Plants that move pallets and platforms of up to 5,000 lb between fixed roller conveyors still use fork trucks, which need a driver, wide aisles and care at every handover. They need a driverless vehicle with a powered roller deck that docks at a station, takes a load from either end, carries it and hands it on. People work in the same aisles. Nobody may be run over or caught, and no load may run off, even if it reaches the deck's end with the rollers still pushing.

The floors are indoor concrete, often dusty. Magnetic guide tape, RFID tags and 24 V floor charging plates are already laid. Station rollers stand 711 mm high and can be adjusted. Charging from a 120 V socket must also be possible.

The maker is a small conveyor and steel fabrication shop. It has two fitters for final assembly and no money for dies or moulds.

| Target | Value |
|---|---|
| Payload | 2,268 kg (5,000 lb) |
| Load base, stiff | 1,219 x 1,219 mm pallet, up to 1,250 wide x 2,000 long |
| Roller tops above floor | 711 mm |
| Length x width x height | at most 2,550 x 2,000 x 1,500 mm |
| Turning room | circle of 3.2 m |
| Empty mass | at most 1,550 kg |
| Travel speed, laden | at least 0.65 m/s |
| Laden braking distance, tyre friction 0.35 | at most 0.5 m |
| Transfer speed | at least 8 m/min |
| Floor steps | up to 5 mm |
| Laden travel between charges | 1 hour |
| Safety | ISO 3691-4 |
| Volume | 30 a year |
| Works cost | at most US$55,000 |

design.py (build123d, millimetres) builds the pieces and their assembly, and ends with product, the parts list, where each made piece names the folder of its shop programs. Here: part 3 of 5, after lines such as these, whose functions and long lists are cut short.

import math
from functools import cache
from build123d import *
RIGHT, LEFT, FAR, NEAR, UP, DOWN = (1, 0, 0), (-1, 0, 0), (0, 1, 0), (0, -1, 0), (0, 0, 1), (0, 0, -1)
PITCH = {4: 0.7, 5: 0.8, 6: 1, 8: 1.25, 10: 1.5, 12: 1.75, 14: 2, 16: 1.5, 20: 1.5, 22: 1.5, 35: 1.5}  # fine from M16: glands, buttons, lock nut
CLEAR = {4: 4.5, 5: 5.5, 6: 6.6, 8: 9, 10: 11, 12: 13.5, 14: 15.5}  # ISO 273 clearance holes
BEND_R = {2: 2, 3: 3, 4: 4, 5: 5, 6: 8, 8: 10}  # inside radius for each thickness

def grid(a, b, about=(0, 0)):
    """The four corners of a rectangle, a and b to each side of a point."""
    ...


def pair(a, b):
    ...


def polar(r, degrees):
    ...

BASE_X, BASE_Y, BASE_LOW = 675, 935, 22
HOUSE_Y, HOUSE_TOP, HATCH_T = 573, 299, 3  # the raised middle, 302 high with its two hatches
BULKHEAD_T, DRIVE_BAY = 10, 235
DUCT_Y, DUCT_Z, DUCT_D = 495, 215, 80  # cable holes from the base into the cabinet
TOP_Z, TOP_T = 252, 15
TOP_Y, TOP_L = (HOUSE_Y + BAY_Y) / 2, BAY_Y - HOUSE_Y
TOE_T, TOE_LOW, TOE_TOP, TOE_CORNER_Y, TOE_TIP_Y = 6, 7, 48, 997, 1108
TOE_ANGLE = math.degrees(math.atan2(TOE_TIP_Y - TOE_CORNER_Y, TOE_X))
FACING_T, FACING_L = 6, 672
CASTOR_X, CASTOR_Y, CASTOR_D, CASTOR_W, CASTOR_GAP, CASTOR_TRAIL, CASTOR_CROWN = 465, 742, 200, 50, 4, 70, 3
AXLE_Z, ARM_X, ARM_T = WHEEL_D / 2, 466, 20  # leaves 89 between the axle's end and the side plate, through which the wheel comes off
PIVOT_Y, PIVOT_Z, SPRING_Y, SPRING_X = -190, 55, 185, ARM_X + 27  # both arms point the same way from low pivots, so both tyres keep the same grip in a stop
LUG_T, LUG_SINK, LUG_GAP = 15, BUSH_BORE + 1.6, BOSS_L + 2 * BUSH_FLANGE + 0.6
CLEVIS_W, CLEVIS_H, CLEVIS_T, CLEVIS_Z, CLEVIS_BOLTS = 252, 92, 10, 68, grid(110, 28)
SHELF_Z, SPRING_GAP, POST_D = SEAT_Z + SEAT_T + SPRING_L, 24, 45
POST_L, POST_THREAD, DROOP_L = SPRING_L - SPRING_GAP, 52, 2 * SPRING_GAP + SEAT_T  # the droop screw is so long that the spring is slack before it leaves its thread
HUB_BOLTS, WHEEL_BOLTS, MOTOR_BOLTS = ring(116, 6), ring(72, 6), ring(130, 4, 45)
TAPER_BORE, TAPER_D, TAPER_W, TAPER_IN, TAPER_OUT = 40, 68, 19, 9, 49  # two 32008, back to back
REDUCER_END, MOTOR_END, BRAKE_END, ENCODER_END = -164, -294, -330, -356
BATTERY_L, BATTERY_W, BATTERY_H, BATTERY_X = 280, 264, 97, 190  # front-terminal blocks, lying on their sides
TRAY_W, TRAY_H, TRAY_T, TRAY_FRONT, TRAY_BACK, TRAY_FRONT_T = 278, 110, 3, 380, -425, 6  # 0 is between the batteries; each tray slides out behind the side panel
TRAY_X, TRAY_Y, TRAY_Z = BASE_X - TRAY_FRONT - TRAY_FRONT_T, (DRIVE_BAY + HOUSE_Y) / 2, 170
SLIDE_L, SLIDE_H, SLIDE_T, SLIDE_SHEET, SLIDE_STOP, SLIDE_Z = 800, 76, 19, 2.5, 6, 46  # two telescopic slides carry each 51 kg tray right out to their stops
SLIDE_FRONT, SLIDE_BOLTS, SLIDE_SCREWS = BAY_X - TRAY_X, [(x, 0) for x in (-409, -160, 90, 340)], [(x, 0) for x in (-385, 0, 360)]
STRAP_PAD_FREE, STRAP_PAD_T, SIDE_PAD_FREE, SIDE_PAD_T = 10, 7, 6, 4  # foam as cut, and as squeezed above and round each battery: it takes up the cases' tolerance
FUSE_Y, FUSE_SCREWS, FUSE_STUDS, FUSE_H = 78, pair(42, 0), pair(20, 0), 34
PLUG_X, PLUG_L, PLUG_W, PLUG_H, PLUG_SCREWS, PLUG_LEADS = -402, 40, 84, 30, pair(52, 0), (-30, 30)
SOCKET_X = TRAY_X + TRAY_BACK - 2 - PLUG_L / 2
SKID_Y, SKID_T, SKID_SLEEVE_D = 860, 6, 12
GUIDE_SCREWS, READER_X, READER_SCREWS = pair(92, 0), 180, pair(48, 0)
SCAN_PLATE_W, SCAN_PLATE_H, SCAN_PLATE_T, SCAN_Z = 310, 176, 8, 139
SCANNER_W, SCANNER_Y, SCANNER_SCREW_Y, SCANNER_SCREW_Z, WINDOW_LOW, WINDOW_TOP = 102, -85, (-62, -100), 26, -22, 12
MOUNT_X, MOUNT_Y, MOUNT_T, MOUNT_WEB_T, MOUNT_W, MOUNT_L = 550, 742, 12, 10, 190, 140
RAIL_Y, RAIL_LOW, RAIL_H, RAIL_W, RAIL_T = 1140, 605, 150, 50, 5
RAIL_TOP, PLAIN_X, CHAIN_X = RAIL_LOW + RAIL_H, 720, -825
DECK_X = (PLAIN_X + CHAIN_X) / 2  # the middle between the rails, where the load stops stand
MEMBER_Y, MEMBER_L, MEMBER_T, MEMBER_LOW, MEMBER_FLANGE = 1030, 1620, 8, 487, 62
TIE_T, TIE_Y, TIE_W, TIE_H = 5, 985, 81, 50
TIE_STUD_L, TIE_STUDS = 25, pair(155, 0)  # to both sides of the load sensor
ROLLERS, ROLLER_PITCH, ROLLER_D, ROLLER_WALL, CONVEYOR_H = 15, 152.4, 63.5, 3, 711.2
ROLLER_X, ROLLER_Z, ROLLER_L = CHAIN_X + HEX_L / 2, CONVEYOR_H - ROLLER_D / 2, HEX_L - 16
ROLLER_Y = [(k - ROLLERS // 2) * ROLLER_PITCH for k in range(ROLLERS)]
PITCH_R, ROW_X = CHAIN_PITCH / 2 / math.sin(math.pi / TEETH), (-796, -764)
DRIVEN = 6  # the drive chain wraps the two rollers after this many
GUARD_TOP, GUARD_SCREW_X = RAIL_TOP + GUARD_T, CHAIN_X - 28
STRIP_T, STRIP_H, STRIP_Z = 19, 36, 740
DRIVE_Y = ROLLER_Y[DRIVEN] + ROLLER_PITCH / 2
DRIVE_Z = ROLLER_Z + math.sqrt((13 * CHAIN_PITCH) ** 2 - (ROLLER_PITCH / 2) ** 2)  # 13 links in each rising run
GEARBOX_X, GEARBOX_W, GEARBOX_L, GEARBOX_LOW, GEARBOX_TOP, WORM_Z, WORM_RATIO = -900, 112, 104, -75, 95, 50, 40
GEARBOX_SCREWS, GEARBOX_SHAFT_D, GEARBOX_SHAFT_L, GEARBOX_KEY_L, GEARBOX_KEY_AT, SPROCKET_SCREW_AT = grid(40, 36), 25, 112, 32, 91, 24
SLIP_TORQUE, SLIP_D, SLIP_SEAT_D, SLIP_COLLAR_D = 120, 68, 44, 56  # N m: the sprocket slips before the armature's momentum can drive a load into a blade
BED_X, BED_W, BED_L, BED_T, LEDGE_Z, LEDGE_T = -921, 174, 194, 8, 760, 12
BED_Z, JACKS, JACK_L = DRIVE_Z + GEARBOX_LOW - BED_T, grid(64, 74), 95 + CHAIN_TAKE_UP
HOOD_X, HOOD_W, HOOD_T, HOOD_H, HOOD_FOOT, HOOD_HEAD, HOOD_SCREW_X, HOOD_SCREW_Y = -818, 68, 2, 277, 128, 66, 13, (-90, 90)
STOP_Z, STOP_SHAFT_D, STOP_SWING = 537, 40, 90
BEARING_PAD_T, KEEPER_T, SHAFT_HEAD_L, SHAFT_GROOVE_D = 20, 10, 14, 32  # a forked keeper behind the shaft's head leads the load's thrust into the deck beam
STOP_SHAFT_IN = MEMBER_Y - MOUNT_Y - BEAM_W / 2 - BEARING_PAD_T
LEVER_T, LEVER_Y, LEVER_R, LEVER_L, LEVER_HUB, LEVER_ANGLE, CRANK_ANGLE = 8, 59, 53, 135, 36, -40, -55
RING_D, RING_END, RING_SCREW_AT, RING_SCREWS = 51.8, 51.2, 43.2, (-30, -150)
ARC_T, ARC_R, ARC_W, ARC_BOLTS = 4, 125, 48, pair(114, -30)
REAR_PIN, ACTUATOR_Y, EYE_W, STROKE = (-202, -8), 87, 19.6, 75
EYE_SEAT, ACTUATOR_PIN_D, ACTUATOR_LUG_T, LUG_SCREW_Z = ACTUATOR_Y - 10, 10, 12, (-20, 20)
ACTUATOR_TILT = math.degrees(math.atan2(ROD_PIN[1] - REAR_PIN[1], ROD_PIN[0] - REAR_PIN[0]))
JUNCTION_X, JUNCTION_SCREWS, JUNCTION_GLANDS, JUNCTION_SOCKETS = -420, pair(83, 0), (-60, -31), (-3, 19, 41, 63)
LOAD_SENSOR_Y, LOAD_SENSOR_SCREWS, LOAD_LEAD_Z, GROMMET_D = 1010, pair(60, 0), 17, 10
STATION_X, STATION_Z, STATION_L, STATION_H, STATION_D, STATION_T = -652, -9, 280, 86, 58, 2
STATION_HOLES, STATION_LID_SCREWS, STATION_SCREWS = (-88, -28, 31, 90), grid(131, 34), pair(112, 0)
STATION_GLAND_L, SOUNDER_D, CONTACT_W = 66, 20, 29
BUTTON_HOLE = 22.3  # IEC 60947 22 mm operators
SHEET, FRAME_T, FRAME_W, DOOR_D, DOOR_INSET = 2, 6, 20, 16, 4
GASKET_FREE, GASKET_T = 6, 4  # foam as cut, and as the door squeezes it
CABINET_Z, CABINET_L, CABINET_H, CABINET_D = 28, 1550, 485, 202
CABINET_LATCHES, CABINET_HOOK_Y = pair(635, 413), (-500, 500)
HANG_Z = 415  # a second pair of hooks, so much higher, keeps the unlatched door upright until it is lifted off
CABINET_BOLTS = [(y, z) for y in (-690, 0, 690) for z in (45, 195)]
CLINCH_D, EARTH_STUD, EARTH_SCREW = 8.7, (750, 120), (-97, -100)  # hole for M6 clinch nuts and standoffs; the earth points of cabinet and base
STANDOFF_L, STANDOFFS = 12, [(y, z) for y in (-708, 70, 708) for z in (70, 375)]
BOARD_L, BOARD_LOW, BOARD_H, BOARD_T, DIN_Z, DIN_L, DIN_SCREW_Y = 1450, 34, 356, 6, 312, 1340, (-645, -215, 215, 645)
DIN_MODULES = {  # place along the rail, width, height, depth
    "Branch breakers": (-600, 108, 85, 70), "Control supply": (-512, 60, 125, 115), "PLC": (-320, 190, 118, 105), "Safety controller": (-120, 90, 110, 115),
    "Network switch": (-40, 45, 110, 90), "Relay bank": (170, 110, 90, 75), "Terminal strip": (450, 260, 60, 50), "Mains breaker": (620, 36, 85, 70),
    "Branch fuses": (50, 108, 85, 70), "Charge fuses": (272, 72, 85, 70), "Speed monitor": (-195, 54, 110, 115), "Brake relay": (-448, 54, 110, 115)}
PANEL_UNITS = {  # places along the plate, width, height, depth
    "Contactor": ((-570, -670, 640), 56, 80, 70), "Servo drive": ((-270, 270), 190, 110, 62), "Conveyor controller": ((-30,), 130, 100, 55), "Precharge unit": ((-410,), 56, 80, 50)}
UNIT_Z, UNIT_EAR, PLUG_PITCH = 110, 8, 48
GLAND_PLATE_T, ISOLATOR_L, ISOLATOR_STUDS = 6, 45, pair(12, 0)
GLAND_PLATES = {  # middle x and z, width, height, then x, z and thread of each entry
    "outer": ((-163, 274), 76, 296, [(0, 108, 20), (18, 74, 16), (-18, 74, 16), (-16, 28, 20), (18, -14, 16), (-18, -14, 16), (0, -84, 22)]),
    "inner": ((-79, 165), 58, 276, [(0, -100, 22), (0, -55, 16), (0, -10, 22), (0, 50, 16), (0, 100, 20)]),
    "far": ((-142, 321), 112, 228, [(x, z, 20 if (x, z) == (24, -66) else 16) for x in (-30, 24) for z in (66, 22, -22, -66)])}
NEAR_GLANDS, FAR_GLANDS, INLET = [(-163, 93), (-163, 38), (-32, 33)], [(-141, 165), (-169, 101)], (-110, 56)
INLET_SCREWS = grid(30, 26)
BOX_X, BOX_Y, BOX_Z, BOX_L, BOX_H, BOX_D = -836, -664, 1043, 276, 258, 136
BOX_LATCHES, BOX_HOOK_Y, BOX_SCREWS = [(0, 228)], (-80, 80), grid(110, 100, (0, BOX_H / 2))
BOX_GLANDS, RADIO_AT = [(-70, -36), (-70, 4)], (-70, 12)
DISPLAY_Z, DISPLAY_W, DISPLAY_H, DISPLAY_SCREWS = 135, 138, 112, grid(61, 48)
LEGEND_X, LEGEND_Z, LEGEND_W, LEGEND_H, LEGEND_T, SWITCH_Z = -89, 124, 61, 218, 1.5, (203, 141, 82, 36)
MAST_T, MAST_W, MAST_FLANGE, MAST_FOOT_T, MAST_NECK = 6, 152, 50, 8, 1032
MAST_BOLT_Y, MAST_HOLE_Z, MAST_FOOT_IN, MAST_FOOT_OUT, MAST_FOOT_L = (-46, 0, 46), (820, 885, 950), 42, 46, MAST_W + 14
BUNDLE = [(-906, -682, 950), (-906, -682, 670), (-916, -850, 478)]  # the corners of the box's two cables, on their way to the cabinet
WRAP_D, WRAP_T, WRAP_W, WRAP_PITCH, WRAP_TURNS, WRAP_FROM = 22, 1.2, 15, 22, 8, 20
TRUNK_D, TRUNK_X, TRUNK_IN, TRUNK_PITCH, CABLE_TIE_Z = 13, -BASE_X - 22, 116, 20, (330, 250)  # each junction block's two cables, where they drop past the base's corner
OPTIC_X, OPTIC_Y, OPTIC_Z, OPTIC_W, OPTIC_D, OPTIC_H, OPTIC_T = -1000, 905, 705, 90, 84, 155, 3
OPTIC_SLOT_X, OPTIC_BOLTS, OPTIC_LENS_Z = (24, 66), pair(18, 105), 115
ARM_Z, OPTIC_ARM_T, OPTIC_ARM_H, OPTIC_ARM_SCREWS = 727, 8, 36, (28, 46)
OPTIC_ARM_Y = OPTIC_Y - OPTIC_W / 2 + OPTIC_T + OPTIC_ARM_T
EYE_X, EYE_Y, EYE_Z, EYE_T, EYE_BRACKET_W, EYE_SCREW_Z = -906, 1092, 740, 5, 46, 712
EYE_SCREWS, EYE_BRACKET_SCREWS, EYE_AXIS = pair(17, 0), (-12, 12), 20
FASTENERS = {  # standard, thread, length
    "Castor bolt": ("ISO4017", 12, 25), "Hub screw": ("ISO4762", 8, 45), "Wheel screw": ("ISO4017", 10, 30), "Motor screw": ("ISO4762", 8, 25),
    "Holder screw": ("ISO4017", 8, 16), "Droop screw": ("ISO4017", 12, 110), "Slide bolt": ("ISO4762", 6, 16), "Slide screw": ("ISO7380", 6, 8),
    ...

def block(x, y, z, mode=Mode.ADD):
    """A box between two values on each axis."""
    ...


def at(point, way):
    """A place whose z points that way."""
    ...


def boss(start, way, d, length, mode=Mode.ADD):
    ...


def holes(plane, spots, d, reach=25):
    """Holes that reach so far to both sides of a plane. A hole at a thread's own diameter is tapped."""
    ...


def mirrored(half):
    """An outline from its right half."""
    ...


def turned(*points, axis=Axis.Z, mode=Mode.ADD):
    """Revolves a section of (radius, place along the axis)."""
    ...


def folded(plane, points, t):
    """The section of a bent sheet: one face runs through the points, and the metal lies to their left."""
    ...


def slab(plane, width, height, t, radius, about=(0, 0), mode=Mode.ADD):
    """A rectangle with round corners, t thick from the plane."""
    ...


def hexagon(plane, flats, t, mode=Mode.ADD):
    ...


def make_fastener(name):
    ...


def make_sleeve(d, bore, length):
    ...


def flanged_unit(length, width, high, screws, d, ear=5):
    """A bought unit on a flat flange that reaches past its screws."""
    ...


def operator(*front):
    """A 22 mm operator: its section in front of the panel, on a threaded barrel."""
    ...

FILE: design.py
def make_start_button():
    with BuildPart() as button:
        operator((15, 0), (15, 11), (9, 11), (9, 17), (20, 17), (20, 30), (0, 30))
        fillet(button.edges().group_by(Axis.Z)[-1], 9)
    return button.part


def make_reset_button():
    with BuildPart() as button:
        operator((15, 0), (15, 11, 2), (11, 11), (11, 15, 1), (0, 15))
    return button.part


def make_selector():
    with BuildPart() as selector:
        operator((15, 0), (15, 11, 2), (12, 11), (12, 15), (0, 15))
        slab(Plane.XY, 44, 48, 1, 2, (0, 5))
        with Locations(Rot(0, 0, 40)):
            block((-3.5, 3.5), (-17, 14), (14, 28))
    return selector.part


def make_isolator_knob():
    """Turned off, its wing lies against the fixed lug, and a padlock goes through both."""
    with BuildPart() as knob:
        operator((24, 0), (24, 8, 2), (0, 8))
        block((-4, 4), (-22, 22), (8, 28))
        block((12, 23), (4.5, 8.5), (0, 28))
        holes(Plane.YZ, [(15, 19)], 7, 5)
        holes(Plane.XZ, [(17.5, 19)], 7)
    return knob.part


def make_sounder():
    with BuildPart() as sounder:
        operator((26, 0), (26, 14, 2), (19, 14), (18, 10), (13, 10), (12, 17), (5, 17), (5, 11), (0, 11))
        boss((0, 0, 0), DOWN, SOUNDER_D, 44)  # its body, with the terminals
    return sounder.part


def make_service_port():
    with BuildPart() as port:
        operator((15, 0), (15, 6), (13, 6), (13, 14, 1.5), (0, 14))
    return port.part


def make_contact_block():
    """Screws onto an operator's barrel from behind; 0 is the panel's back."""
    with BuildPart() as contacts:
        boss((0, 0, 0), DOWN, CONTACT_W, 16)
        slab(Plane.XY.offset(-16), CONTACT_W, 34, -26, 2)
        holes(Plane.XY, [(0, 0)], 22, 15)
        holes(Plane.XY.offset(-42), grid(8, 11), 6, 3)  # terminal screws
    return contacts.part


def make_isolator():
    """Screws onto its knob's barrel from behind; 0 is the panel's back."""
    with BuildPart() as isolator:
        boss((0, 0, 0), DOWN, 46, ISOLATOR_L)
        holes(Plane.XY, [(0, 0)], 22, 15)
        for x, y in ISOLATOR_STUDS:
            boss((x, y, -ISOLATOR_L), DOWN, 16, 14)
    return isolator.part


def make_gland(d):
    with BuildPart() as gland:
        hexagon(Plane.XY, d + 4, 6)
        turned((0, -8), (d / 2, -8, 0.7), (d / 2, 8), (d / 2 + 2.5, 8), (d / 2 + 2.5, d + 7, 3), (0, d + 7))
        Hole(d / 2 - 3.1)
    return gland.part


def make_station_gland():
    with BuildPart() as gland:
        turned((0, -7), (10, -7, 0.7), (10, 0), (16, 0), (16, 14), (13, 16), (13, 24), (16, 24), (16, 38, 2), (12, 40), (10, STATION_GLAND_L), (0, STATION_GLAND_L))
        Hole(6.9)
    return gland.part


def make_gland_plug():
    with BuildPart() as plug:
        turned((0, -7), (10, -7, 0.7), (10, 0), (13, 0), (13, 5, 1), (0, 5))
        hexagon(Plane.XY.offset(5), 8, -4, Mode.SUBTRACT)
    return plug.part


def make_panel_socket():
    with BuildPart() as socket:
        hexagon(Plane.XY, 19, 4)
        turned((0, -8), (8, -8, 0.7), (8, 0), (7.5, 4), (7.5, 16, 1), (4.5, 16), (4.5, 12), (0, 12))
    return socket.part


# ================================================================ Cabinet and operator box; both open towards -x

def shell(length, height, depth):
    extrude(folded(Plane.XZ, [(-depth, 0), (0, 0), (0, height), (-depth, height)], SHEET), amount=length / 2 - SHEET, both=True)


def end_wall(height, depth):
    with BuildSketch(Plane.XZ) as outline:
        Rectangle(depth, height, align=(Align.MAX, Align.MIN))
        fillet(outline.vertices().group_by(Axis.X)[-1], BEND_R[SHEET] + SHEET)
    extrude(outline.sketch, amount=SHEET / 2, both=True)


def front_frame(length, height, latches, hangers=()):
    with BuildPart() as frame:
        slab(Plane.YZ, length, height, -FRAME_T, 1, (0, height / 2))
        slab(Plane.YZ, length - 2 * FRAME_W, height - 2 * FRAME_W, -FRAME_T, 4, (0, height / 2), Mode.SUBTRACT)
        for y, z in latches:
            slab(Plane.YZ, 44, height - z + 4, -FRAME_T, 6, (y, (height + z - 24) / 2))
        for y in hangers:  # an eye for each upper hook
            slab(Plane.YZ, 64, 52, -FRAME_T, 6, (y, HANG_Z + FRAME_W + 12))
            slab(Plane.YZ, 38, 24, -FRAME_T, 2, (y, HANG_Z + FRAME_W + 12), Mode.SUBTRACT)
        holes(Plane.YZ, latches, 6)
    return frame.part


def gasket(length, height):
    with BuildPart() as seal:
        slab(Plane.YZ, length, height, -GASKET_FREE, 2, (0, height / 2))
        slab(Plane.YZ, length - 24, height - 24, -GASKET_FREE, 3, (0, height / 2), Mode.SUBTRACT)
    return seal.part

def door(length, height, latches):
    """A pan whose rim presses into the middle of the gasket, at x = 0."""
    relief = BEND_R[SHEET] + SHEET + 0.5  # the four corners are then welded shut and dressed; drawn as folded
    low, top, half = DOOR_INSET, height - DOOR_INSET, length / 2 - DOOR_INSET
    with BuildPart() as pan:
        extrude(folded(Plane.XZ, [(0, top), (-DOOR_D, top), (-DOOR_D, low), (0, low)], SHEET), amount=half - relief, both=True)
        extrude(folded(Plane.XY.offset(low + relief), [(0, half), (-DOOR_D, half), (-DOOR_D, -half), (0, -half)], SHEET), amount=top - low - 2 * relief)
        holes(Plane.YZ, latches, 10.6)
    return pan.part


def make_door_hook():
    """Welded inside a door, it drops behind the frame's lower rail, or into an eye."""
    root, lip = SHEET - DOOR_D, GASKET_T + FRAME_T + 0.5
    with BuildPart() as hook:
        extrude(folded(Plane.XZ, [(root, FRAME_W + 28), (root, FRAME_W + 2.5), (lip, FRAME_W + 2.5), (lip, FRAME_W - 10)], SHEET), amount=15, both=True)
    return hook.part


def make_door_latch():
    """Clamps the door on a sleeve, whose length sets the gasket's squeeze."""
    seat = -DOOR_D - GASKET_T
    with BuildPart() as latch:
        turned((0, seat - 6), (3, seat - 6, 0.6), (3, seat + 1), (5, seat + 1), (5, 0), (14, 0), (14, 5, 2), (0, 5))
        block((-8, 8), (-1.2, 1.2), (2, 5), Mode.SUBTRACT)
    return latch.part


def make_cabinet_shell():
    with BuildPart() as piece:
        shell(CABINET_L, CABINET_H, CABINET_D)
        holes(Plane.YZ, CABINET_BOLTS, CLEAR[10])
        holes(Plane.YZ, STANDOFFS, CLINCH_D)
        holes(Plane.YZ, [EARTH_STUD], 6)
        holes(Plane.YZ, pair(DUCT_Y, DUCT_Z - CABINET_Z), DUCT_D)
    return piece.part


def gland_plate_screws(which):
    _, width, height, _ = GLAND_PLATES[which]
    return grid(width / 2 - 8, height / 2 - 8)


def cabinet_wall(plates, glands):
    end_wall(CABINET_H, CABINET_D)
    holes(Plane.XZ, glands, 20.2)
    for which in plates:
        (x, z), _, _, entries = GLAND_PLATES[which]
        holes(Plane.XZ, [(x + a, z + b) for a, b in gland_plate_screws(which)], CLEAR[5])
        for a, b, d in entries:
            holes(Plane.XZ, [(x + a, z + b)], 48 if d == 22 else d + 6)


def make_cabinet_near_wall():
    with BuildPart() as wall:
        cabinet_wall(("outer", "inner"), NEAR_GLANDS)
    return wall.part


def make_cabinet_far_wall():
    with BuildPart() as wall:
        cabinet_wall(("far",), FAR_GLANDS)
        holes(Plane.XZ, [INLET], 36)
        holes(Plane.XZ, [(INLET[0] + a, INLET[1] + b) for a, b in INLET_SCREWS], CLEAR[5])
    return wall.part


def gland_plate(which):
    _, width, height, entries = GLAND_PLATES[which]
    with BuildPart() as plate:
        slab(Plane.XZ.offset(-GLAND_PLATE_T / 2), width, height, GLAND_PLATE_T, 3)
        holes(Plane.XZ, gland_plate_screws(which), 5)
        for x, z, d in entries:
            holes(Plane.XZ, [(x, z)], BUTTON_HOLE if d == 22 else d)
    return plate.part


def make_outer_gland_plate():
    return gland_plate("outer")


def make_inner_gland_plate():
    return gland_plate("inner")


def make_far_gland_plate():
    return gland_plate("far")


def make_cabinet_frame():
    return front_frame(CABINET_L, CABINET_H, CABINET_LATCHES, CABINET_HOOK_Y)


def make_cabinet_gasket():
    return gasket(CABINET_L, CABINET_H)


def make_cabinet_door():
    return door(CABINET_L, CABINET_H, CABINET_LATCHES)


def make_charger_inlet():
    with BuildPart() as inlet:
        slab(Plane.XY, 76, 68, 44, 8)
        turned((0, 44), (30, 44), (24, 84), (0, 84))
        holes(Plane.XY, INLET_SCREWS, 5, 12)
    return inlet.part


def make_inlet_cap():
    with BuildPart() as cap:
        turned((0, 84), (24, 84), (24, 104, 4), (0, 104))
    return cap.part


def make_standoff():
    return make_sleeve(CLINCH_D, 6, STANDOFF_L)


def unit_screws(name):
    return [(0, side * (PANEL_UNITS[name][2] / 2 + UNIT_EAR)) for side in (-1, 1)]


UNIT_SCREWS = [(y, UNIT_Z + z) for name, (places, *_) in PANEL_UNITS.items() for y in places for _, z in unit_screws(name)]


def make_back_plate():
    """Thick aluminium: it spreads the drives' heat and takes their threads."""
    with BuildPart() as plate:
        slab(Plane.YZ, BOARD_L, BOARD_H, -BOARD_T, 4, (0, BOARD_LOW + BOARD_H / 2))
        holes(Plane.YZ, STANDOFFS, CLEAR[6])
        holes(Plane.YZ, pair(DUCT_Y, DUCT_Z - CABINET_Z), DUCT_D)
        holes(Plane.YZ, [(y, DIN_Z) for y in DIN_SCREW_Y] + UNIT_SCREWS, 5)
    return plate.part


def make_din_rail():
    """EN 60715 top hat, 35 x 7.5, along x; z points out of the plate."""
    with BuildPart() as din:
        with BuildSketch(Plane.YZ):
            Polygon(*mirrored([(13.5, 0), (13.5, 6.5), (17.5, 6.5), (17.5, 7.5), (12.5, 7.5), (12.5, 1)]), align=None)
        extrude(amount=DIN_L / 2, both=True)
        holes(Plane.XY, [(y, 0) for y in DIN_SCREW_Y], CLEAR[5])
    return din.part


def make_din_module(name):
    _, width, height, depth = DIN_MODULES[name]
    with BuildPart() as module:
        with BuildSketch(Plane.YZ):  # sprung feet behind the rail's rims, and a step for each row of terminals
            Polygon(*mirrored([(17.55, 7.5), (17.55, 6.45), (17, 6.45), (17.55, 4), (19.5, 4), (19.5, 7.5), (height / 2, 7.5), (height / 2, depth - 18), (height / 2 - 14, depth - 18), (height / 2 - 14, depth)]), align=None)
        extrude(amount=width / 2, both=True)
        with Locations((0, 0, depth - 18)), GridLocations(18, height - 14, width // 18, 2):
            Box(12, 7, 8, mode=Mode.SUBTRACT)
    return module.part


def make_panel_unit(name):
    _, width, height, depth = PANEL_UNITS[name]
    with BuildPart() as unit:
        flanged_unit(width, height, depth, unit_screws(name), 5, 3)
        with Locations((0, height / 2 - 16, depth)), GridLocations(26, 0, width // 28, 1):
            Cylinder(6, 16)  # power terminals
        with Locations((0, 16 - height / 2, depth)), GridLocations(PLUG_PITCH, 0, 3 if width > 3 * PLUG_PITCH else 1, 1):
            Box(24, 10, 16)  # keyed plug for signals or the coil; a servo drive has two more, for the safe stop and the logic supply
    return unit.part


def make_box_shell():
    with BuildPart() as piece:
        shell(BOX_L, BOX_H, BOX_D)
        holes(Plane.YZ, BOX_SCREWS, CLEAR[6])
        holes(Plane.XY, BOX_GLANDS, 20.2)
        holes(Plane.XY.offset(BOX_H), [RADIO_AT], 20.2)
    return piece.part


def make_box_wall():
    with BuildPart() as wall:
        end_wall(BOX_H, BOX_D)
    return wall.part


def make_box_switch_wall():
    with BuildPart() as wall:
        end_wall(BOX_H, BOX_D)
        holes(Plane.XZ, [(LEGEND_X, z) for z in SWITCH_Z], BUTTON_HOLE)
    return wall.part


def make_legend_plate():
    with BuildPart() as plate:
        slab(Plane.XZ, LEGEND_W, LEGEND_H, LEGEND_T, 2)
        holes(Plane.XZ, [(0, z - LEGEND_Z) for z in SWITCH_Z], BUTTON_HOLE)
    return plate.part


def make_box_frame():
    return front_frame(BOX_L, BOX_H, BOX_LATCHES)


def make_box_gasket():
    return gasket(BOX_L, BOX_H)


def make_box_door():
    with BuildPart() as pan:
        add(door(BOX_L, BOX_H, BOX_LATCHES))
        slab(Plane.YZ, DISPLAY_W - 30, DISPLAY_H - 12, -DOOR_D, 2, (0, DISPLAY_Z), Mode.SUBTRACT)
        holes(Plane.YZ, [(y, DISPLAY_Z + z) for y, z in DISPLAY_SCREWS], CLEAR[4])
    return pan.part


def make_display():
    with BuildPart() as display:
        slab(Plane.XY, DISPLAY_W, DISPLAY_H, 9, 6)
        chamfer(display.edges().group_by(Axis.Z)[-1], 2)
        slab(Plane.XY, DISPLAY_W - 32, DISPLAY_H - 14, -36, 2)
        slab(Plane.XY.offset(9), 98, 66, -2, 1, mode=Mode.SUBTRACT)
        holes(Plane.XY, DISPLAY_SCREWS, 4, 7)
    return display.part


def make_display_glass():
    with BuildPart() as glass:
        slab(Plane.XY.offset(7), 97.6, 65.6, 1, 1)
    return glass.part


def make_radio():
    with BuildPart() as radio:
        turned((0, -10), (10, -10, 0.7), (10, 0), (33, 0), (33, 3), (30, 4), (26, 33), (0, 33))
        fillet(radio.edges().group_by(Axis.Z)[-1], 4)
        with PolarLocations(31.5, 12), Locations(Pos(0, 0, 20) * Rot(0, -8, 0)):
            Cylinder(5, 28, mode=Mode.SUBTRACT)  # flutes
    return radio.part


def make_spiral_wrap():
    """Round the operator box's cables, along z."""
    with BuildPart() as wrap:
        with BuildLine():
            Helix(WRAP_PITCH, WRAP_PITCH * WRAP_TURNS, WRAP_D / 2)
        with BuildSketch(Plane.XZ), Locations((WRAP_D / 2, 0)):
            Rectangle(WRAP_T, WRAP_W, align=(Align.MIN, Align.MIN))
        sweep(is_frenet=True)
    return wrap.part


def make_cable_tie():
    """Round two cables that run along z."""
    with BuildPart() as tie:
        with BuildSketch():
            SlotCenterToCenter(TRUNK_PITCH, TRUNK_D + 2.6, rotation=90)
            SlotCenterToCenter(TRUNK_PITCH, TRUNK_D, rotation=90, mode=Mode.SUBTRACT)
        extrude(amount=2.4, both=True)
        block((-TRUNK_D / 2 - 5.6, -TRUNK_D / 2), (-4, 4), (-4, 4))  # its ratchet head
    return tie.part


MAST_Z = RAIL_TOP + MAST_FOOT_T


def make_post():
    """A channel that widens into the operator box's back frame; 0 is the middle of its web's foot, on the box's side."""
    half, neck, middle = MAST_W / 2, MAST_NECK - MAST_Z, BOX_Z + BOX_H / 2 - MAST_Z
    with BuildPart() as post:
        extrude(folded(Plane.XY, [(MAST_T - MAST_FLANGE, -half), (MAST_T, -half), (MAST_T, half), (MAST_T - MAST_FLANGE, half)], MAST_T), amount=neck - 8)
        flat = half - BEND_R[MAST_T] - MAST_T - 1
        block((0, MAST_T), (-flat, flat), (0, neck))
        top = middle + BOX_H / 2 + 6
        slab(Plane.YZ, BOX_L + 8, top - neck, MAST_T, 6, (0, (top + neck) / 2))
        slab(Plane.YZ, 190, 176, MAST_T, 12, (0, middle), Mode.SUBTRACT)
        holes(Plane.YZ, [(y, BOX_Z - MAST_Z + z) for y, z in BOX_SCREWS], CLEAR[6])
        holes(Plane.XZ, [(-29, z - MAST_Z) for z in MAST_HOLE_Z], 8, MAST_W)
    return post.part


def make_post_foot():
    with BuildPart() as foot:
        slab(Plane.XY, MAST_FOOT_IN + MAST_FOOT_OUT, MAST_FOOT_L, MAST_FOOT_T, 4, ((MAST_FOOT_IN - MAST_FOOT_OUT) / 2, 0))
        holes(Plane.XY, [(GUARD_SCREW_X - BOX_X, y) for y in MAST_BOLT_Y], CLEAR[8])
    return foot.part


# ================================================================ Docking sensors

def make_optic_hood():
    half = OPTIC_W / 2
    with BuildPart() as hood:
        extrude(folded(Plane.XY, [(OPTIC_D, half), (0, half), (0, -half), (OPTIC_D, -half)], OPTIC_T), amount=OPTIC_H)
        with BuildSketch(Plane.XZ), Locations(*[(x, ARM_Z - OPTIC_Z + 18) for x in OPTIC_SLOT_X]):
            SlotCenterToCenter(48, CLEAR[6], rotation=90)
        extrude(amount=half, both=True, mode=Mode.SUBTRACT)
        holes(Plane.YZ, OPTIC_BOLTS, CLEAR[6])
    return hood.part


def make_optic_arm():
    """0 is the outside of its corner, on the rail's inside."""
    root = CHAIN_X - RAIL_T
    with BuildPart() as arm:
        extrude(folded(Plane.XY, [(OPTIC_X + 10 - root, 0), (0, 0), (0, OPTIC_ARM_SCREWS[1] + 12)], OPTIC_ARM_T), amount=OPTIC_ARM_H / 2, both=True)
        holes(Plane.XZ, [(OPTIC_X + x - root, 0) for x in OPTIC_SLOT_X], 6)
        holes(Plane.YZ, [(y, 0) for y in OPTIC_ARM_SCREWS], CLEAR[5])
    return arm.part


def make_docking_optic():
    """Looks across the deck through its hood's open side, above the chain guard, and sees a load come aboard or leave."""
    with BuildPart() as optic:
        slab(Plane.XY.offset(50), 56, 56, 88, 5, (OPTIC_T + 28, 0))
        boss((OPTIC_T + 28, 0, 138), UP, 44, 16)
        fillet(optic.edges().group_by(Axis.Z)[-1], 13)
        boss((OPTIC_T + 28, 0, 50), DOWN, 14, 14)  # keyed socket
        boss((OPTIC_T + 56, 0, OPTIC_LENS_Z), RIGHT, 32, 6)  # lens
        holes(Plane.YZ.offset(OPTIC_T), OPTIC_BOLTS, 6, 12)
    return optic.part


def make_eye_bracket():
    """0 is the outside of its corner, on the rail's inside."""
    root = CHAIN_X - RAIL_T
    with BuildPart() as bracket:
        extrude(folded(Plane.XZ, [(0, EYE_SCREW_Z - EYE_Z - 12), (0, 0), (EYE_X - 25 - root, 0)], EYE_T), amount=EYE_BRACKET_W / 2, both=True)
        holes(Plane.XY, [(EYE_X - root + x, y) for x, y in EYE_SCREWS], CLEAR[5])
        holes(Plane.YZ, [(y, EYE_SCREW_Z - EYE_Z) for y in EYE_BRACKET_SCREWS], CLEAR[5])
    return bracket.part


def make_eye_holder():
    with BuildPart() as holder:
        block((-24, 24), (-20, 20), (0, 38))
        chamfer(holder.edges().filter_by(Axis.Y).group_by(Axis.Z)[-1], 2)
        holes(Plane.XZ, [(0, EYE_AXIS)], 18)
        holes(Plane.XY, EYE_SCREWS, 5, 10)
    return holder.part


def make_eye():
    """Looks along the vehicle, and trades the transfer signals with the station's conveyor."""
    with BuildPart() as eye:
        turned((0, 40), (9, 40, 2), (9, -20), (13, -20), (13, -28, 1), (6, -28), (6, -26), (0, -26), axis=Axis.Y)
    return eye.part


# ================================================================ Places

HERE, FLIP, HALF_TURN = Location(), Rot(180, 0, 0), Rot(0, 0, 180)
TO_RIGHT, TO_NEAR, TO_FAR, TO_LEFT = Location(Plane.YZ), Location(Plane.XZ), Rot(-90, 0, 0), Location(Plane((0, 0, 0), NEAR, LEFT))
COPIES = {}


def put(name, piece, places):
    COPIES[name] = [place * piece for place in places]
    return COPIES[name]


def screws(name, places):
    return put(name, make_fastener(name), places)


def each(frames, *places):
    return [frame * place for frame in frames for place in places]


def on(face, spots, z=0, turn=HERE):
    """Places at these spots of a face, z above it."""
    return [face * Pos(a, b, z) * turn for a, b in spots]


ENDS = [HERE, HALF_TURN]  # the near end, then the far end
TOPS, HATCHES = each(ENDS, Pos(0, -TOP_Y, TOP_Z)), each(ENDS, Pos(0, -HOUSE_Y / 2, HOUSE_TOP))
SKIDS, SCANNERS = each(ENDS, Pos(0, -SKID_Y, BASE_LOW)), each(ENDS, Pos(0, -BASE_Y, SCAN_Z))
BULKHEADS = [Pos(0, y, 0) for y in (-DRIVE_BAY, DRIVE_BAY + BULKHEAD_T, BULKHEAD_T - HOUSE_Y, HOUSE_Y)]
TRAYS = [Pos(TRAY_X, end * TRAY_Y, TRAY_Z) for end in (-1, 1)]
SLIDES = each(TRAYS, *[Location(Plane((0, side * (TRAY_W / 2 + SLIDE_T), SLIDE_Z), RIGHT, (0, -side, 0))) for side in (-1, 1)])
STRAPS, ACROSS = each(TRAYS, *on(HERE, pair(BATTERY_X, 0), TRAY_T)), Rot(0, 0, 90)
BATTERIES = [strap * Pos(0, 0, BATTERY_H / 2) * Rot(0, 180 * k, 0) for k, strap in enumerate(STRAPS)]
SIDE_PADS = [turn * Pos(size / 2 + SIDE_PAD_T, 0, BATTERY_H / 2) * TO_RIGHT for size, way in ((BATTERY_W, ACROSS), (BATTERY_L, HERE)) for turn in each(ENDS, way)]  # on the tray's walls, then on the strap's legs
FUSES, PLUGS = each(TRAYS, Pos(0, FUSE_Y, TRAY_T) * ACROSS), each(TRAYS, Pos(PLUG_X, 0, TRAY_T) * ACROSS)
SOCKETS = [Pos(SOCKET_X, end * TRAY_Y, TRAY_Z + TRAY_T) for end in (-1, 1)]
FLOOR_SENSOR_SCREWS = each(SKIDS, *on(HERE, GUIDE_SCREWS), *on(Pos(READER_X, 0, 0), READER_SCREWS))
FACINGS = [Pos(0, -TOE_TIP_Y, (TOE_LOW + TOE_TOP) / 2) * Rot(0, 0, side * TOE_ANGLE) * Pos(side * (FACING_L / 2 + 3), 0, 0) for side in (-1, 1)]
CASTORS, MOUNTS = on(HERE, grid(CASTOR_X, CASTOR_Y)), on(HERE, grid(MOUNT_X, MOUNT_Y), TOP_Z)
CASTOR_WHEELS = each(CASTORS, *on(HERE, pair((CASTOR_W + CASTOR_GAP) / 2, CASTOR_TRAIL), CASTOR_D / 2, TO_RIGHT))
MODULES, SPRINGS = each(ENDS, Pos(ARM_X, 0, AXLE_Z) * TO_RIGHT), [Pos(side * SPRING_X, SPRING_Y, 0) * turn for side, turn in zip((1, -1), ENDS)]
ARM_PLANES = [Pos(side * (ARM_X - ARM_T / 2), 0, 0) for side in (1, -1)]  # right, then left
PIVOTS, LUG_OUT = [plane * Pos(0, PIVOT_Y, PIVOT_Z) * way for plane, way in zip(ARM_PLANES, (TO_RIGHT, TO_LEFT))], LUG_GAP / 2 + LUG_T
CLEVISES = each(ARM_PLANES, Pos(0, -DRIVE_BAY, CLEVIS_Z))
PINS, POST_ENDS = each(PIVOTS, Pos(0, 0, -LUG_OUT)), each(SPRINGS, Pos(0, 0, SHELF_Z - POST_L))
TAPERS = each(MODULES, Pos(0, 0, TAPER_OUT), Pos(0, 0, TAPER_IN) * FLIP)

ROLLER_AXES = [Pos(ROLLER_X, y, ROLLER_Z) * TO_RIGHT for y in ROLLER_Y]
ROLLER_ENDS = each(ROLLER_AXES, Pos(0, 0, ROLLER_L / 2), Pos(0, 0, -ROLLER_L / 2) * FLIP)
LOOPS = [k for k in range(ROLLERS - 1) if k != DRIVEN]  # each loop joins this roller to the next
RAIL_MIDDLE, RAIL_INSIDE = RAIL_LOW + RAIL_H / 2, CHAIN_X - RAIL_T
TIES, RAIL_COVER, SKIRT = each(ENDS, Pos(0, -TIE_Y, RAIL_LOW)), Pos(PLAIN_X + RAIL_W, 0, RAIL_LOW + RAIL_T), Pos(-PLAIN_X, 0, 0) * TO_RIGHT
STRIPS = [Pos(-PLAIN_X, 0, STRIP_Z), Pos(PLAIN_X, 0, STRIP_Z) * HALF_TURN]
GEARBOX, LEDGE, HOOD = Pos(GEARBOX_X, DRIVE_Y, DRIVE_Z), Pos(RAIL_INSIDE, DRIVE_Y, RAIL_MIDDLE), Pos(HOOD_X, DRIVE_Y, GUARD_TOP)
HOOD_FACE = HOOD * Pos(HOOD_W, 0, 0)
JACK_FEET, SPROCKET_AT = on(Pos(BED_X, DRIVE_Y, 0), JACKS), ROW_X[DRIVEN % 2] - GEARBOX_X

STOPS = each([Pos(DECK_X, 0, 0)], *each(ENDS, Pos(0, -MEMBER_Y, STOP_Z)))
PAD_FACE = Pos(0, STOP_SHAFT_IN, 0) * TO_NEAR
REAR_BEARING = PAD_FACE * Pos(0, 0, KEEPER_T)
STOP_BEARINGS = each(STOPS, TO_NEAR, REAR_BEARING)
SET_SCREWS = each(STOP_BEARINGS, *[at((*polar(STOP_SHAFT_D / 2 + 8, a), RING_SCREW_AT), (*polar(1, a), 0)) for a in RING_SCREWS])
ACTUATOR_LUGS = each(STOPS, Pos(REAR_PIN[0], ACTUATOR_LUG_T - EYE_SEAT, REAR_PIN[1]))
SENSORS = each(STOPS, *on(TO_NEAR, [polar(ARC_R, LEVER_ANGLE - swing) for swing in (0, STOP_SWING)], ARC_T))
ACTUATORS = each(STOPS, Pos(REAR_PIN[0], -ACTUATOR_Y, REAR_PIN[1]) * Rot(0, -ACTUATOR_TILT, 0))
JUNCTIONS, LOAD_SENSORS = each(STOPS, Pos(JUNCTION_X, MEMBER_T, 0) * TO_FAR), each(STOPS, Pos(0, MEMBER_Y - LOAD_SENSOR_Y, RAIL_LOW + TIE_T - STOP_Z))
STATIONS = each(STOPS, Pos(STATION_X, 0, STATION_Z) * TO_NEAR)
NEAR_BUTTONS, FAR_BUTTONS = [on(station, [(x, 0) for x in STATION_HOLES], STATION_D + STATION_T) for station in STATIONS]
STATION_ENTRIES = each(STATIONS, *[at((side * STATION_L / 2, 0, STATION_D / 2), (side, 0, 0)) for side in (-1, 1)])

CABINET, BOX = Pos(-BASE_X, 0, CABINET_Z), Pos(BOX_X, BOX_Y, BOX_Z)
BOARD_X, DOOR_AT = -STANDOFF_L - BOARD_T, FRAME_T + GASKET_T
CABINET_DOOR, BOX_DOOR = CABINET * Pos(-CABINET_D - DOOR_AT, 0, 0), BOX * Pos(-BOX_D - DOOR_AT, 0, 0)
LATCHES = on(CABINET_DOOR * TO_LEFT, CABINET_LATCHES, DOOR_D) + on(BOX_DOOR * TO_LEFT, BOX_LATCHES, DOOR_D)
DIN_RAIL, DISPLAY = CABINET * Pos(BOARD_X, 0, DIN_Z), BOX_DOOR * Pos(-DOOR_D, 0, DISPLAY_Z) * TO_LEFT
OPTICS = on(HERE, [(OPTIC_X, -OPTIC_Y), (OPTIC_X, OPTIC_Y)], OPTIC_Z)
OPTIC_ARMS = [Pos(RAIL_INSIDE, -OPTIC_ARM_Y, ARM_Z), Pos(RAIL_INSIDE, OPTIC_ARM_Y, ARM_Z) * FLIP]
OPTIC_SLOTS = [(OPTIC_X + x - RAIL_INSIDE, 0) for x in OPTIC_SLOT_X]
EYES = [Pos(EYE_X, -EYE_Y, EYE_Z), Pos(EYE_X, EYE_Y, EYE_Z) * HALF_TURN]
WRAPS = [at(a, Vector(b) - Vector(a)) * Pos(0, 0, WRAP_FROM) for a, b in zip(BUNDLE, BUNDLE[1:])]


def on_wall(end, spots, out=0, turn=HERE):
    """Places on the cabinet's near (-1) or far (1) wall, with z pointing outwards."""
    return [CABINET * Pos(x, end * (CABINET_L / 2 + out), z) * (TO_FAR if end > 0 else TO_NEAR) * turn for x, z in spots]


def on_plates(spots_of, out, turn=HERE):
    return [place for which, ((x, z), *_) in GLAND_PLATES.items() for place in on_wall(1 if which == "far" else -1, [(x + a, z + b) for a, b in spots_of(which)], out, turn)]


def entries(d, *plates):
    """The entries of that thread, in these gland plates or in all."""
    return on_plates(lambda which: [(x, z) for x, z, thread in GLAND_PLATES[which][3] if thread == d and which in (plates or GLAND_PLATES)], GLAND_PLATE_T)


def gland_plate_at(which):
    (x, z), *_ = GLAND_PLATES[which]
    return [CABINET * Pos(x, (1 if which == "far" else -1) * (CABINET_L + GLAND_PLATE_T) / 2, z)]


def din_module(name):
    return put(name, make_din_module(name), [DIN_RAIL * Pos(0, DIN_MODULES[name][0], 0) * TO_LEFT])


def panel_unit(name):
    return put(name, make_panel_unit(name), [CABINET * Pos(BOARD_X, y, UNIT_Z) * TO_LEFT for y in PANEL_UNITS[name][0]])


WALL_GLANDS = on_wall(-1, NEAR_GLANDS) + on_wall(1, FAR_GLANDS) + on(BOX, BOX_GLANDS, turn=FLIP)
RADIO, ISOLATOR = on(BOX, [RADIO_AT], BOX_H), entries(22, "outer")[0] * Pos(0, 0, -GLAND_PLATE_T)
MODE_CONTACTS, RELEASE_CONTACTS = each(entries(22, "inner"), Pos(0, 0, -GLAND_PLATE_T))
RESCUE_SOCKET, PENDANT_SOCKET = entries(16, "inner")
EARTH = CABINET * Pos(0, *EARTH_STUD) * TO_LEFT
SWITCHES = on(BOX * TO_NEAR, [(LEGEND_X, z) for z in SWITCH_Z], BOX_L / 2 + LEGEND_T)


# ================================================================ Materials and bought pieces

STEEL, STRONG_STEEL, THIN_STEEL = "mild steel S235", "structural steel S355", "steel DC01"
YELLOW, TEAL, BLACK, GREY, PALE_GREY = "#f0b810 paint", "#3cc0bc paint", "#1b1b1d paint", "#85878a paint", "#9ea5a8 paint"


def made(material, finish, *names):
    return {name: {"folder": name.lower().replace(" ", "_"), "material": material, "finish": finish} for name in names}


def bought(what, *parts):
    """The parts of one bought unit: name, material, finish, grams, then any threads."""
    return {name: {"bought": what, "material": material, "finish": finish, "grams": grams, **({"threads": sum(threads, [])} if threads else {})} for name, material, finish, grams, *threads in parts}


def threads(face, spots, d, length, male=False, pitch=None):
    """Threads that run from these spots of a face against its z."""
    return [{"male": male, "d": d, "pitch": pitch or PITCH[d], "from": list(place.position), "to": list((place * Pos(0, 0, -length)).position)} for place in on(face, spots)]


def stud(d, length, z=0, pitch=None):
    return threads(Pos(0, 0, z), [(0, 0)], d, length, True, pitch)


def tapped(d, length, z=0, pitch=None):
    return threads(Pos(0, 0, z), [(0, 0)], d, length, False, pitch)


BASE_WELDMENT = ("Cabinet side", "Plain side", "End plate", "Bulkhead", "Outer bulkhead", "Fork pocket", "Top plate", "Bearer", "Centre plate", "Socket plate", "Spring shelf", "Spring post")
DECK_WELDMENT = ("Beam pad", "Deck beam", "Outrigger", "Deck brace", "Tie angle", "Plain rail", "Chain rail", "Chain pan", "Rail end", "Rail rib", "Bearing pad")
PIECES = {
    **made(STEEL, YELLOW, *BASE_WELDMENT, *DECK_WELDMENT, "Bay cover", "Hatch", "Side panel", "Foot tab", "Foot guard", "Clevis back", "Pivot lug", "Swing arm", "Pivot boss", "Spring seat",
           "Rail cover", "Chain guard", "Guard cap", "Ledge back", "Ledge gusset", "Ledge", "Motor bed", "Hood back", "Hood band", "Hood face", "Hood stay", "Hood shutter", "Hood cover", "Rod boss",
           "Actuator bracket", "Bracket gusset", "Actuator lug", "Optic arm", "Optic hood", "Eye bracket"),
    **made(STRONG_STEEL, YELLOW, "End member"),  # S355MC, the grade for cold bending
    **made(STRONG_STEEL, YELLOW, "Stop lever", "Sensor arc"),
    **made("alloy steel 42CrMo4", YELLOW, "Stop shaft"),  # from bar that comes quenched and tempered, 42CrMo4+QT at 28 to 32 HRC
    **made("wear steel 450 HB", YELLOW, "Stop blade"),
    **made(STRONG_STEEL, "blackened steel", "Shaft keeper"),
    **made(STRONG_STEEL, BLACK, "Toe guard"),
    **made("steel C45", TEAL, "Hoop"),
    **made(STEEL, TEAL, "Scanner plate", "Mount foot", "Mount web", "Mount rib", "Mount head"),
    **made(STEEL, BLACK, "Battery tray", "Tray front", "Battery strap", "Scanner cradle", "Post foot", "Post", "Outer gland plate", "Inner gland plate", "Far gland plate"),
    **made(THIN_STEEL, GREY, "Cabinet shell", "Cabinet near wall", "Cabinet far wall", "Cabinet door", "Door hook"),
    **made(STEEL, GREY, "Cabinet frame"),
    **made(THIN_STEEL, PALE_GREY, "Box shell", "Box switch wall", "Box wall", "Box door"),
    **made(STEEL, PALE_GREY, "Box frame"),
    **made(THIN_STEEL, BLACK, "Legend plate"),
    **made("aluminium 5052-H32", "aluminium", "Back plate"),
    **made("galvanised steel DX51D", "zinc steel", "Slide shim"),
    **made(STEEL, "steel", "Roller tube"),
    **made("steel C45", "steel", "Roller axle"),
    **made("steel C45", "blackened steel", "Hub housing", "Pivot pin"),
    **made("alloy steel 42CrMo4", "steel", "Wheel axle"),
    **made("spring steel", "blackened steel", "Drive spring"),
    **made("rubber", "black rubber", "Mat", "Toe facing"),
    **made("foam", "black rubber", "Cabinet gasket", "Box gasket", "Strap pad", "Side pad"),
    **made("HDPE", "white plastic", "Guide strip"),
    **made("acetal (POM)", "black plastic", "Sensor skid"),
    **{name: {"bought": f"{standard} M{d}" + (f"x{length}" if length else "")} for name, (standard, d, length) in FASTENERS.items()},
    "Standoff": {"bought": f"STANDOFF M6x{STANDOFF_L}"}, **{name: {"bought": "CLINCH M6"} for name in ("Hood nut", "Hood cover nut", "Pan nut", "Rail cover nut")},
    "Earth stud": {"bought": "STUD M6x16"}, "Tray stud": {"bought": "STUD M6x16"}, "Tie stud": {"bought": f"STUD M6x{TIE_STUD_L}"},
    "Skid washer": {"bought": "ISO7089 M8"}, "Droop washer": {"bought": "ISO7089 M12"},
    **bought("heavy twin-wheel swivel castor 2 x 200 x 50, crowned polyurethane on iron, trail 70, 2,000 kg", ("Castor plate", "steel", "zinc steel", 3400), ("Castor fork", "steel", "zinc steel", 2500),
             ("Castor wheel", "cast iron and polyurethane", "#5a2018 plastic", 4200)),
    **bought("drive wheel 254 x 76, polyurethane on iron, 1,400 kg", ("Wheel centre", "cast iron", "dark grey paint", 7100), ("Tyre", "polyurethane", "#5a2018 plastic", 1300)),
    **bought("flanged composite bush 20 x 23 x 21.5, flange 30", ("Pivot bush", "mild steel strip with sintered bronze and PTFE lining", "tin-plated steel", 19.6)),
    **bought("axle holder DIN 15058 20 x 5", ("Axle holder", "steel", "zinc steel", 42)),
    **bought("spacer sleeve 16 x 12.5 x 60", ("Droop sleeve", "steel", "zinc steel", 37)),
    **bought("shoulder screw 12 x 15, M10, ISO 7379, 12.9", ("Float screw", "alloy steel", "blackened steel", 39, stud(10, 16))),
    **bought("shoulder screw 10 x 20, M8, ISO 7379, 12.9", *[(name, "alloy steel", "steel", 26, stud(8, 13)) for name in ("Rear pin", "Rod pin")]),
    **bought("spacer sleeve 12 x 8.2 x 6", ("Skid sleeve", "steel", "zinc steel", 3)),
    **bought("taper roller bearing 32008, 40 x 68 x 19", ("Taper cup", "bearing steel 100Cr6", "ground steel", 89), ("Taper cone", "bearing steel 100Cr6", "ground steel", 181)),

    **bought("radial shaft seal 50 x 72 x 8, NBR", ("Hub seal", "rubber NBR", "black rubber", 25)),
    **bought("self-locking shaft nut GUK M35 x 1.5", ("Axle nut", "steel", "zinc steel", 60, tapped(35, 8))),
    **bought("parallel key DIN 6885 A 8 x 7 x 56", ("Axle key", "steel C45", "steel", 24)),
    **bought("parallel key DIN 6885 A 8 x 7 x 32", ("Sprocket key", "steel C45", "steel", 13)),
    **bought("two-stage planetary gearbox 50:1, size 115, hollow output 30 with two keyways, 250 N m rated, 400 peak",
             ("Reducer housing", "steel", "dark grey paint", 6900, threads(Pos(0, 0, -ARM_T), HUB_BOLTS, 8, 16), threads(Pos(0, 0, REDUCER_END) * FLIP, MOTOR_BOLTS, 8, 16)),
             ("Reducer carrier", "steel", "steel", 2550), ("Reducer sun", "steel", "steel", 280)),
    **bought("servo motor 24 V 700 W 3,000 rpm, 6.5 N m peak at 100 A, with 4 N m spring brake and SIL 2 sine-cosine encoder", ("Traction housing", "aluminium", "black paint", 1300), ("Traction stator", "electrical steel and copper", "copper", 2600),
             ("Traction rotor", "steel and magnets", "steel", 1650), ("Traction brake", "steel", "zinc steel", 1300), ("Brake disc", "friction lining", "dark grey plastic", 50), ("Traction encoder", "plastic", "black plastic", 120)),
    **bought("sealed front-terminal lead-acid battery 12 V 62 Ah, 280 x 97 x 264, with terminal covers", ("Battery", "lead in ABS", "dark grey plastic", 19700)),
    **bought("blind-mate battery connector 24 V 120 A, touch-proof", ("Battery plug", "nylon and copper", "#c02020 plastic", 190), ("Battery socket", "nylon and copper", "#c02020 plastic", 170)),
    **bought("heavy telescopic ball slide 76 x 19 x 800, full extension with end stops and lock-out, 200 kg a pair", ("Fixed rail", "steel", "zinc steel", 1600, threads(FLIP, SLIDE_BOLTS, 6, 6)),
             ("Middle rail", "steel", "zinc steel", 1750), ("Drawer rail", "steel", "zinc steel", 1050, threads(Pos(0, 0, SLIDE_T), SLIDE_SCREWS, 6, 6))),
    **bought("battery charger 120 V to 24 V 25 A, sealed to IP66, with output fuse", ("Charger", "aluminium", "aluminium", 3400)),
    **bought("fuse block 32 V with 80 A fuse", ("Fuse block", "nylon and copper", "black plastic", 120)),
    **bought("charging collector 24 V 60 A, whose solenoid lowers two sprung shoes 12 mm", ("Collector", "nylon", "black plastic", 900), ("Collector shoe", "copper graphite", "copper", 380)),
    **bought("magnetic guide sensor 24 V", ("Guide sensor", "plastic", "black plastic", 250)),
    **bought("RFID reader 24 V", ("Tag reader", "plastic", "dark grey plastic", 300)),
    **bought("safety laser scanner SIL 2, 275 degrees, 24 V 4 W, with switched field sets and visor",
             ("Scanner", "aluminium and polycarbonate", "black plastic", 1100, *[threads(at((side * SCANNER_W / 2, y, SCANNER_SCREW_Z), (side, 0, 0)), [(0, 0)], 5, 10) for side in (-1, 1) for y in SCANNER_SCREW_Y]),
             ("Scanner visor", "aluminium", YELLOW, 95)),
    **bought("plate sprocket 12B-1, 16 teeth, bore 63.7, to weld", ("Roller sprocket", "mild steel S235", "blackened steel", 320)),
    **bought(f"sprocket 12B-1, 16 teeth, on a friction slip hub set to {SLIP_TORQUE} N m, bore 25 with keyway", ("Motor sprocket", "steel C45", "blackened steel", 460),
             ("Slip hub", "steel", "blackened steel", 980, threads(at((0, SLIP_COLLAR_D / 2, -SPROCKET_SCREW_AT), FAR), [(0, 0)], 6, 12.2))),
    **bought("sealed conveyor ball bearing for 2.5 inch tube and 11/16 inch hexagon", ("Roller bearing", "steel", "zinc steel", 240), ("Roller bearing hub", "bearing steel 100Cr6", "steel", 130)),
    **bought("roller chain ISO 606 12B-1, 32 links with connecting link", ("Roller chain", "steel", "blackened steel", 720)),
    **bought("roller chain ISO 606 12B-1, 50 links with connecting link", ("Drive chain", "steel", "blackened steel", 1130)),
    **bought("DC motor 24 V 560 W 1,800 rpm with brake and worm gearbox 40:1",
             ("Worm housing", "cast iron", "#26282c paint", 9500, threads(Pos(0, 0, GEARBOX_LOW) * FLIP, GEARBOX_SCREWS, 8, 16)), ("Worm wheel", "bronze on steel", "steel", 1800),
             ("Armature", "steel and copper", "steel", 6500), ("Conveyor motor", "steel and magnets", "#2c3442 paint", 9000), ("Conveyor brake", "steel", "#1c222c paint", 4200),
             ("Brake release", "nylon", "#b02028 plastic", 20)),
    **bought("two-bolt flange bearing, black, size 208, bore 40, bolts 144 apart", ("Flange housing", "cast iron", "black paint", 1320),
             ("Flange ring", "bearing steel 100Cr6", "blackened steel", 280, *[threads(at((*polar(RING_D / 2, a), RING_SCREW_AT), (*polar(1, a), 0)), [(0, 0)], 8, (RING_D - STOP_SHAFT_D) / 2) for a in RING_SCREWS])),
    **bought("inductive sensor M12, 24 V, 4 mm", ("Position sensor", "brass", "nickel", 30, stud(12, 72, 52, 1))),
    **bought("panel nut M12 x 1", ("Sensor nut", "brass", "nickel", 4, tapped(12, 4, 4, 1))),
    **bought("linear actuator 24 V 60 W, 750 N, 35 mm/s, stroke 75, with limit switches and a brake that holds 3,000 N", ("Actuator gearcase", "aluminium", "aluminium", 330), ("Actuator tube", "aluminium", "aluminium", 300),
             ("Actuator motor", "steel", "zinc steel", 340), ("Actuator rod", "stainless steel 304", "chrome", 140)),
    **bought("junction block 24 V with four M12 sockets and two M20 glands", ("Junction block", "plastic", "black plastic", 160)),
    **bought("photoelectric load sensor 24 V", ("Load sensor", "plastic", "black plastic", 90)),
    **bought("steel push-button enclosure with four holes, IP54",
             ("Station box", "steel", GREY, 1500, threads(Pos(0, 0, STATION_D), STATION_LID_SCREWS, 4, 12), *[threads(at((side * STATION_L / 2, 0, STATION_D / 2), (side, 0, 0)), [(0, 0)], 20, 7) for side in (-1, 1)])),
    **bought("lid for the push-button enclosure", ("Station lid", "steel", GREY, 350)),
    **bought("panel sounder 24 V, 22 mm", ("Sounder", "nylon", "#55585c plastic", 45, stud(22, 15))),
    **bought("panel nut M22 x 1.5", ("Sounder nut", "nylon", "black plastic", 3, tapped(22, 6, 6))),
    **bought("selector switch 22 mm with legend", *[(name, "nylon", "black plastic", 35, stud(22, 15)) for name in ("Selector", "Station selector", "Cabinet selector")]),
    **bought("capped service port 22 mm", *[(name, "nylon", "black plastic", 25, stud(22, 15)) for name in ("Service port", "Station port")]),
    **bought("mushroom push button 22 mm, green", ("Start button", "nylon", "#12924e plastic", 45, stud(22, 15))),
    **bought("emergency stop button 22 mm, two channels", ("Stop button", "nylon", "#d02028 plastic", 60, stud(22, 15))),
    **bought("emergency stop legend", ("Stop legend", "PVC", "#f0d020 plastic", 3)),
    **bought("blank legend plate for a 22 mm hole", ("Start legend", "PVC", "black plastic", 3)),
    **bought("flush push button 22 mm", ("Reset button", "nylon", "#c8cacc plastic", 30, stud(22, 15))),
    **bought("contact block 24 V 3 A for 22 mm operators", *[(name, "nylon", "black plastic", 40, tapped(22, 15)) for name in ("Contact block", "Station contacts", "Cabinet contacts")]),
    **bought("battery isolator 24 V 250 A, for a 22 mm hole", ("Isolator", "nylon and copper", "black plastic", 260, tapped(22, 15))),
    **bought("padlockable knob for the battery isolator", ("Isolator knob", "nylon", "black plastic", 45, stud(22, 15))),
    **bought("screw plug M20 x 1.5", ("Gland plug", "nylon", "black plastic", 6, stud(20, 7))),
    **bought("cable gland M20 x 1.5", *[(name, "nylon", "black plastic", 12, stud(20, 8)) for name in ("Gland", "Wall gland")]),
    **bought("rubber grommet for a 10 hole in a 5 wall", ("Tie grommet", "rubber EPDM", "black rubber", 1)),
    **bought("rubber grommet for a 20 hole in an 8 wall", ("Scanner grommet", "rubber EPDM", "black rubber", 2)),
    **bought("rubber edge trim for a 10 wall, 365 long", ("Window trim", "rubber EPDM", "black rubber", 14)),
    **bought("rubber duct liner for an 80 hole, 30 long, with a membrane that the cables pierce", ("Duct grommet", "rubber EPDM", "black rubber", 33)),
    **bought("cable gland with bend guard, M20 x 1.5", ("Station gland", "nylon", "black plastic", 28, stud(20, 7))),
    **bought("gland lock nut M20 x 1.5", ("Gland nut", "nylon", "black plastic", 2, tapped(20, 5, 5))),
    **bought("spiral cable wrap 22, black, 190 long", ("Spiral wrap", "HDPE", "black plastic", 10)),
    **bought("cable tie 4.8 x 200, nylon, 220 N", ("Cable tie", "nylon", "black plastic", 1)),
    **bought("keyed M12 panel socket, M16 x 1.5", ("Panel socket", "brass", "nickel", 25, stud(16, 8))),
    **bought("captive door screw M6 with slotted head", ("Door latch", "zinc", "black paint", 25, stud(6, 6, -DOOR_D - GASKET_T))),
    **bought("spacer sleeve 22 x 10.6 x 18, to weld", ("Latch sleeve", "mild steel S235", GREY, 41)),
    **bought("mains inlet 120 V 15 A with earth contact, two-channel plug switch and cap", ("Charger inlet", "nylon", "#a8aaac plastic", 320, threads(FLIP, INLET_SCREWS, 5, 12)), ("Inlet cap", "nylon", "black plastic", 30)),
    **bought("DIN rail 35 x 7.5, 1,340 long", ("DIN rail", "steel", "zinc steel", 470)),
    **bought("six branch circuit breakers 24 V, 2 to 16 A", ("Branch breakers", "nylon", "#dcdcd8 plastic", 750)),
    **bought("fuse holders 24 V on a 200 A feed bar, with fuses of 50, 50, 40 and 10 A", ("Branch fuses", "nylon and copper", "#dcdcd8 plastic", 520)),
    **bought("fuse holders 24 V on a common bar, with fuses of 50 and 32 A", ("Charge fuses", "nylon and copper", "#dcdcd8 plastic", 280)),
    **bought("regulated supply 24 V to 24 V 10 A", ("Control supply", "aluminium", "aluminium", 800)),
    **bought("Allen-Bradley PLC 24 V with inputs and outputs", ("PLC", "plastic", "#2a2a2c plastic", 1400)),
    **bought("safety controller 24 V, SIL 2", ("Safety controller", "plastic", "#c82820 plastic", 650)),
    **bought("safe speed and direction monitor 24 V, SIL 2, for two sine-cosine encoders, which it loops through", ("Speed monitor", "plastic", "#c82820 plastic", 350)),
    **bought("safety relay 24 V 3 A for two spring brakes, with a changeover input for hand release", ("Brake relay", "plastic", "#c82820 plastic", 320)),
    **bought("precharge relay 24 V with monitoring contact and a resistor of 10 ohm 50 W", ("Precharge unit", "aluminium", "aluminium", 250)),
    **bought("Ethernet switch 24 V, 8 ports", ("Network switch", "steel", "dark grey paint", 400)),
    **bought("two-pole residual current breaker with overload trip, 120 V 15 A 30 mA", ("Mains breaker", "nylon", "#dcdcd8 plastic", 220)),
    **bought("reversing relays 24 V 10 A for the actuators", ("Relay bank", "nylon", "#3c8c50 plastic", 500)),
    **bought("terminal strip 24 V 32 A with a 200 A minus bar", ("Terminal strip", "nylon", "#a0a0a0 plastic", 600)),
    **bought("contactor 24 V 200 A with monitoring contact", ("Contactor", "bakelite and copper", "black plastic", 650)),
    **bought("regenerative servo drive 24 V 40 A, 100 A peak, with logic supply input, safe stop 1 and safe torque off, SIL 2", ("Servo drive", "aluminium", "#2c5c9c paint", 1200)),
    **bought("reversing DC motor controller 24 V, limited to 40 A, with brake output", ("Conveyor controller", "aluminium", "black paint", 700)),
    **bought("operator display 24 V 5 W, 4.3 inch, two Ethernet ports", ("Display", "plastic", "#a9afb2 plastic", 380, threads(FLIP, DISPLAY_SCREWS, 4, 7)), ("Display glass", "glass", "#6c7478 plastic", 15)),
    **bought("wireless Ethernet bridge 24 V, a puck with its antenna inside", ("Radio", "plastic", "#26282c plastic", 110, stud(20, 10))),
    **bought("photoelectric transfer sensor 24 V, range 2 m", ("Docking optic", "aluminium", "#9a9a96 paint", 450, threads(Pos(OPTIC_T, 0, 0) * TO_LEFT, OPTIC_BOLTS, 6, 12))),
    **bought("optical docking transceiver M18, 24 V, in its holder", ("Eye holder", "aluminium", "aluminium", 160, threads(FLIP, EYE_SCREWS, 5, 10)), ("Eye", "plastic", "black plastic", 40)),
}
for name in ("Spiral wrap", "Cable tie"):
    PIECES[name]["flexible"] = True
for name, finish in (("Mount bolt", "blackened steel"), ("Hoop nut", "blackened steel"), ("Guard screw", "zinc steel"), ("Station lid screw", "zinc steel")):
    PIECES[name]["finish"] = finish


# ================================================================ Lists of copies, joins and steps

def copies(*names, share=(0, 1)):
    """The copies of these pieces, or the k-th of n equal shares of them."""
    k, n = share
    return [f"{name}-{i + 1}" for name in names for i in range(k * len(COPIES[name]) // n, (k + 1) * len(COPIES[name]) // n)]


def shape(copy):
    name, number = copy.rsplit("-", 1)
    return COPIES[name][int(number) - 1]


def point(place):
    return [round(c, 4) for c in place.position]


def way_of(place, way=UP):
    return [round(c, 4) for c in (place * Pos(way)).position - place.position]


def joined(kind, name, *others):
    """Joins each copy of a piece to those copies of the others that it meets."""
    boxes = {copy: shape(copy).bounding_box(optimal=False) for copy in copies(name, *others)}
    def meet(a, b):
        return all(low < high + 0.5 for one, two in ((a, b), (b, a)) for low, high in zip(boxes[one].min, boxes[two].max))
    return [[a, b, kind] for a in copies(name) for b in copies(*others) if meet(a, b)]


def fit(names, way=UP, travel=60, share=(0, 1), then=None):
    """Brings in the copies of a piece, or the parts of a unit together, from a way in the first piece's own coordinates; then: the rest of the way out."""
    steps = {}
    for together in zip(*[copies(name, share=share) for name in names.split(" + ")]):
        steps.setdefault((*way_of(shape(together[0]).location, way), together if len(together) > 1 else ()), []).extend(together)
    return [{"put": put_in, **({"path": [[travel * c for c in key[:3]], then]} if then else {"from": key[:3], "travel": travel})} for key, put_in in steps.items()]


def built(group, steps, frame=HERE, way=UP, travel=300):
    """Builds a group aside, then brings it in."""
    return [{"group": group, "steps": steps}, {"put": ["@" + group], "from": way_of(frame, way), "travel": travel}]


def build(group, frames, way, travel, *fits):
    """One such group at each of these places."""
    return [step for k, frame in enumerate(frames) for step in built(f"{group} {k + 1}", [s for name, *how in fits for s in fit(name, *how, share=(k, len(frames)))], frame, way, travel)]


def hinge(name, parent, place, axis=UP, **more):
    return {"name": name, "type": "hinge", "on": parent, "moves": name, "at": point(place), "axis": way_of(place, axis), **more}
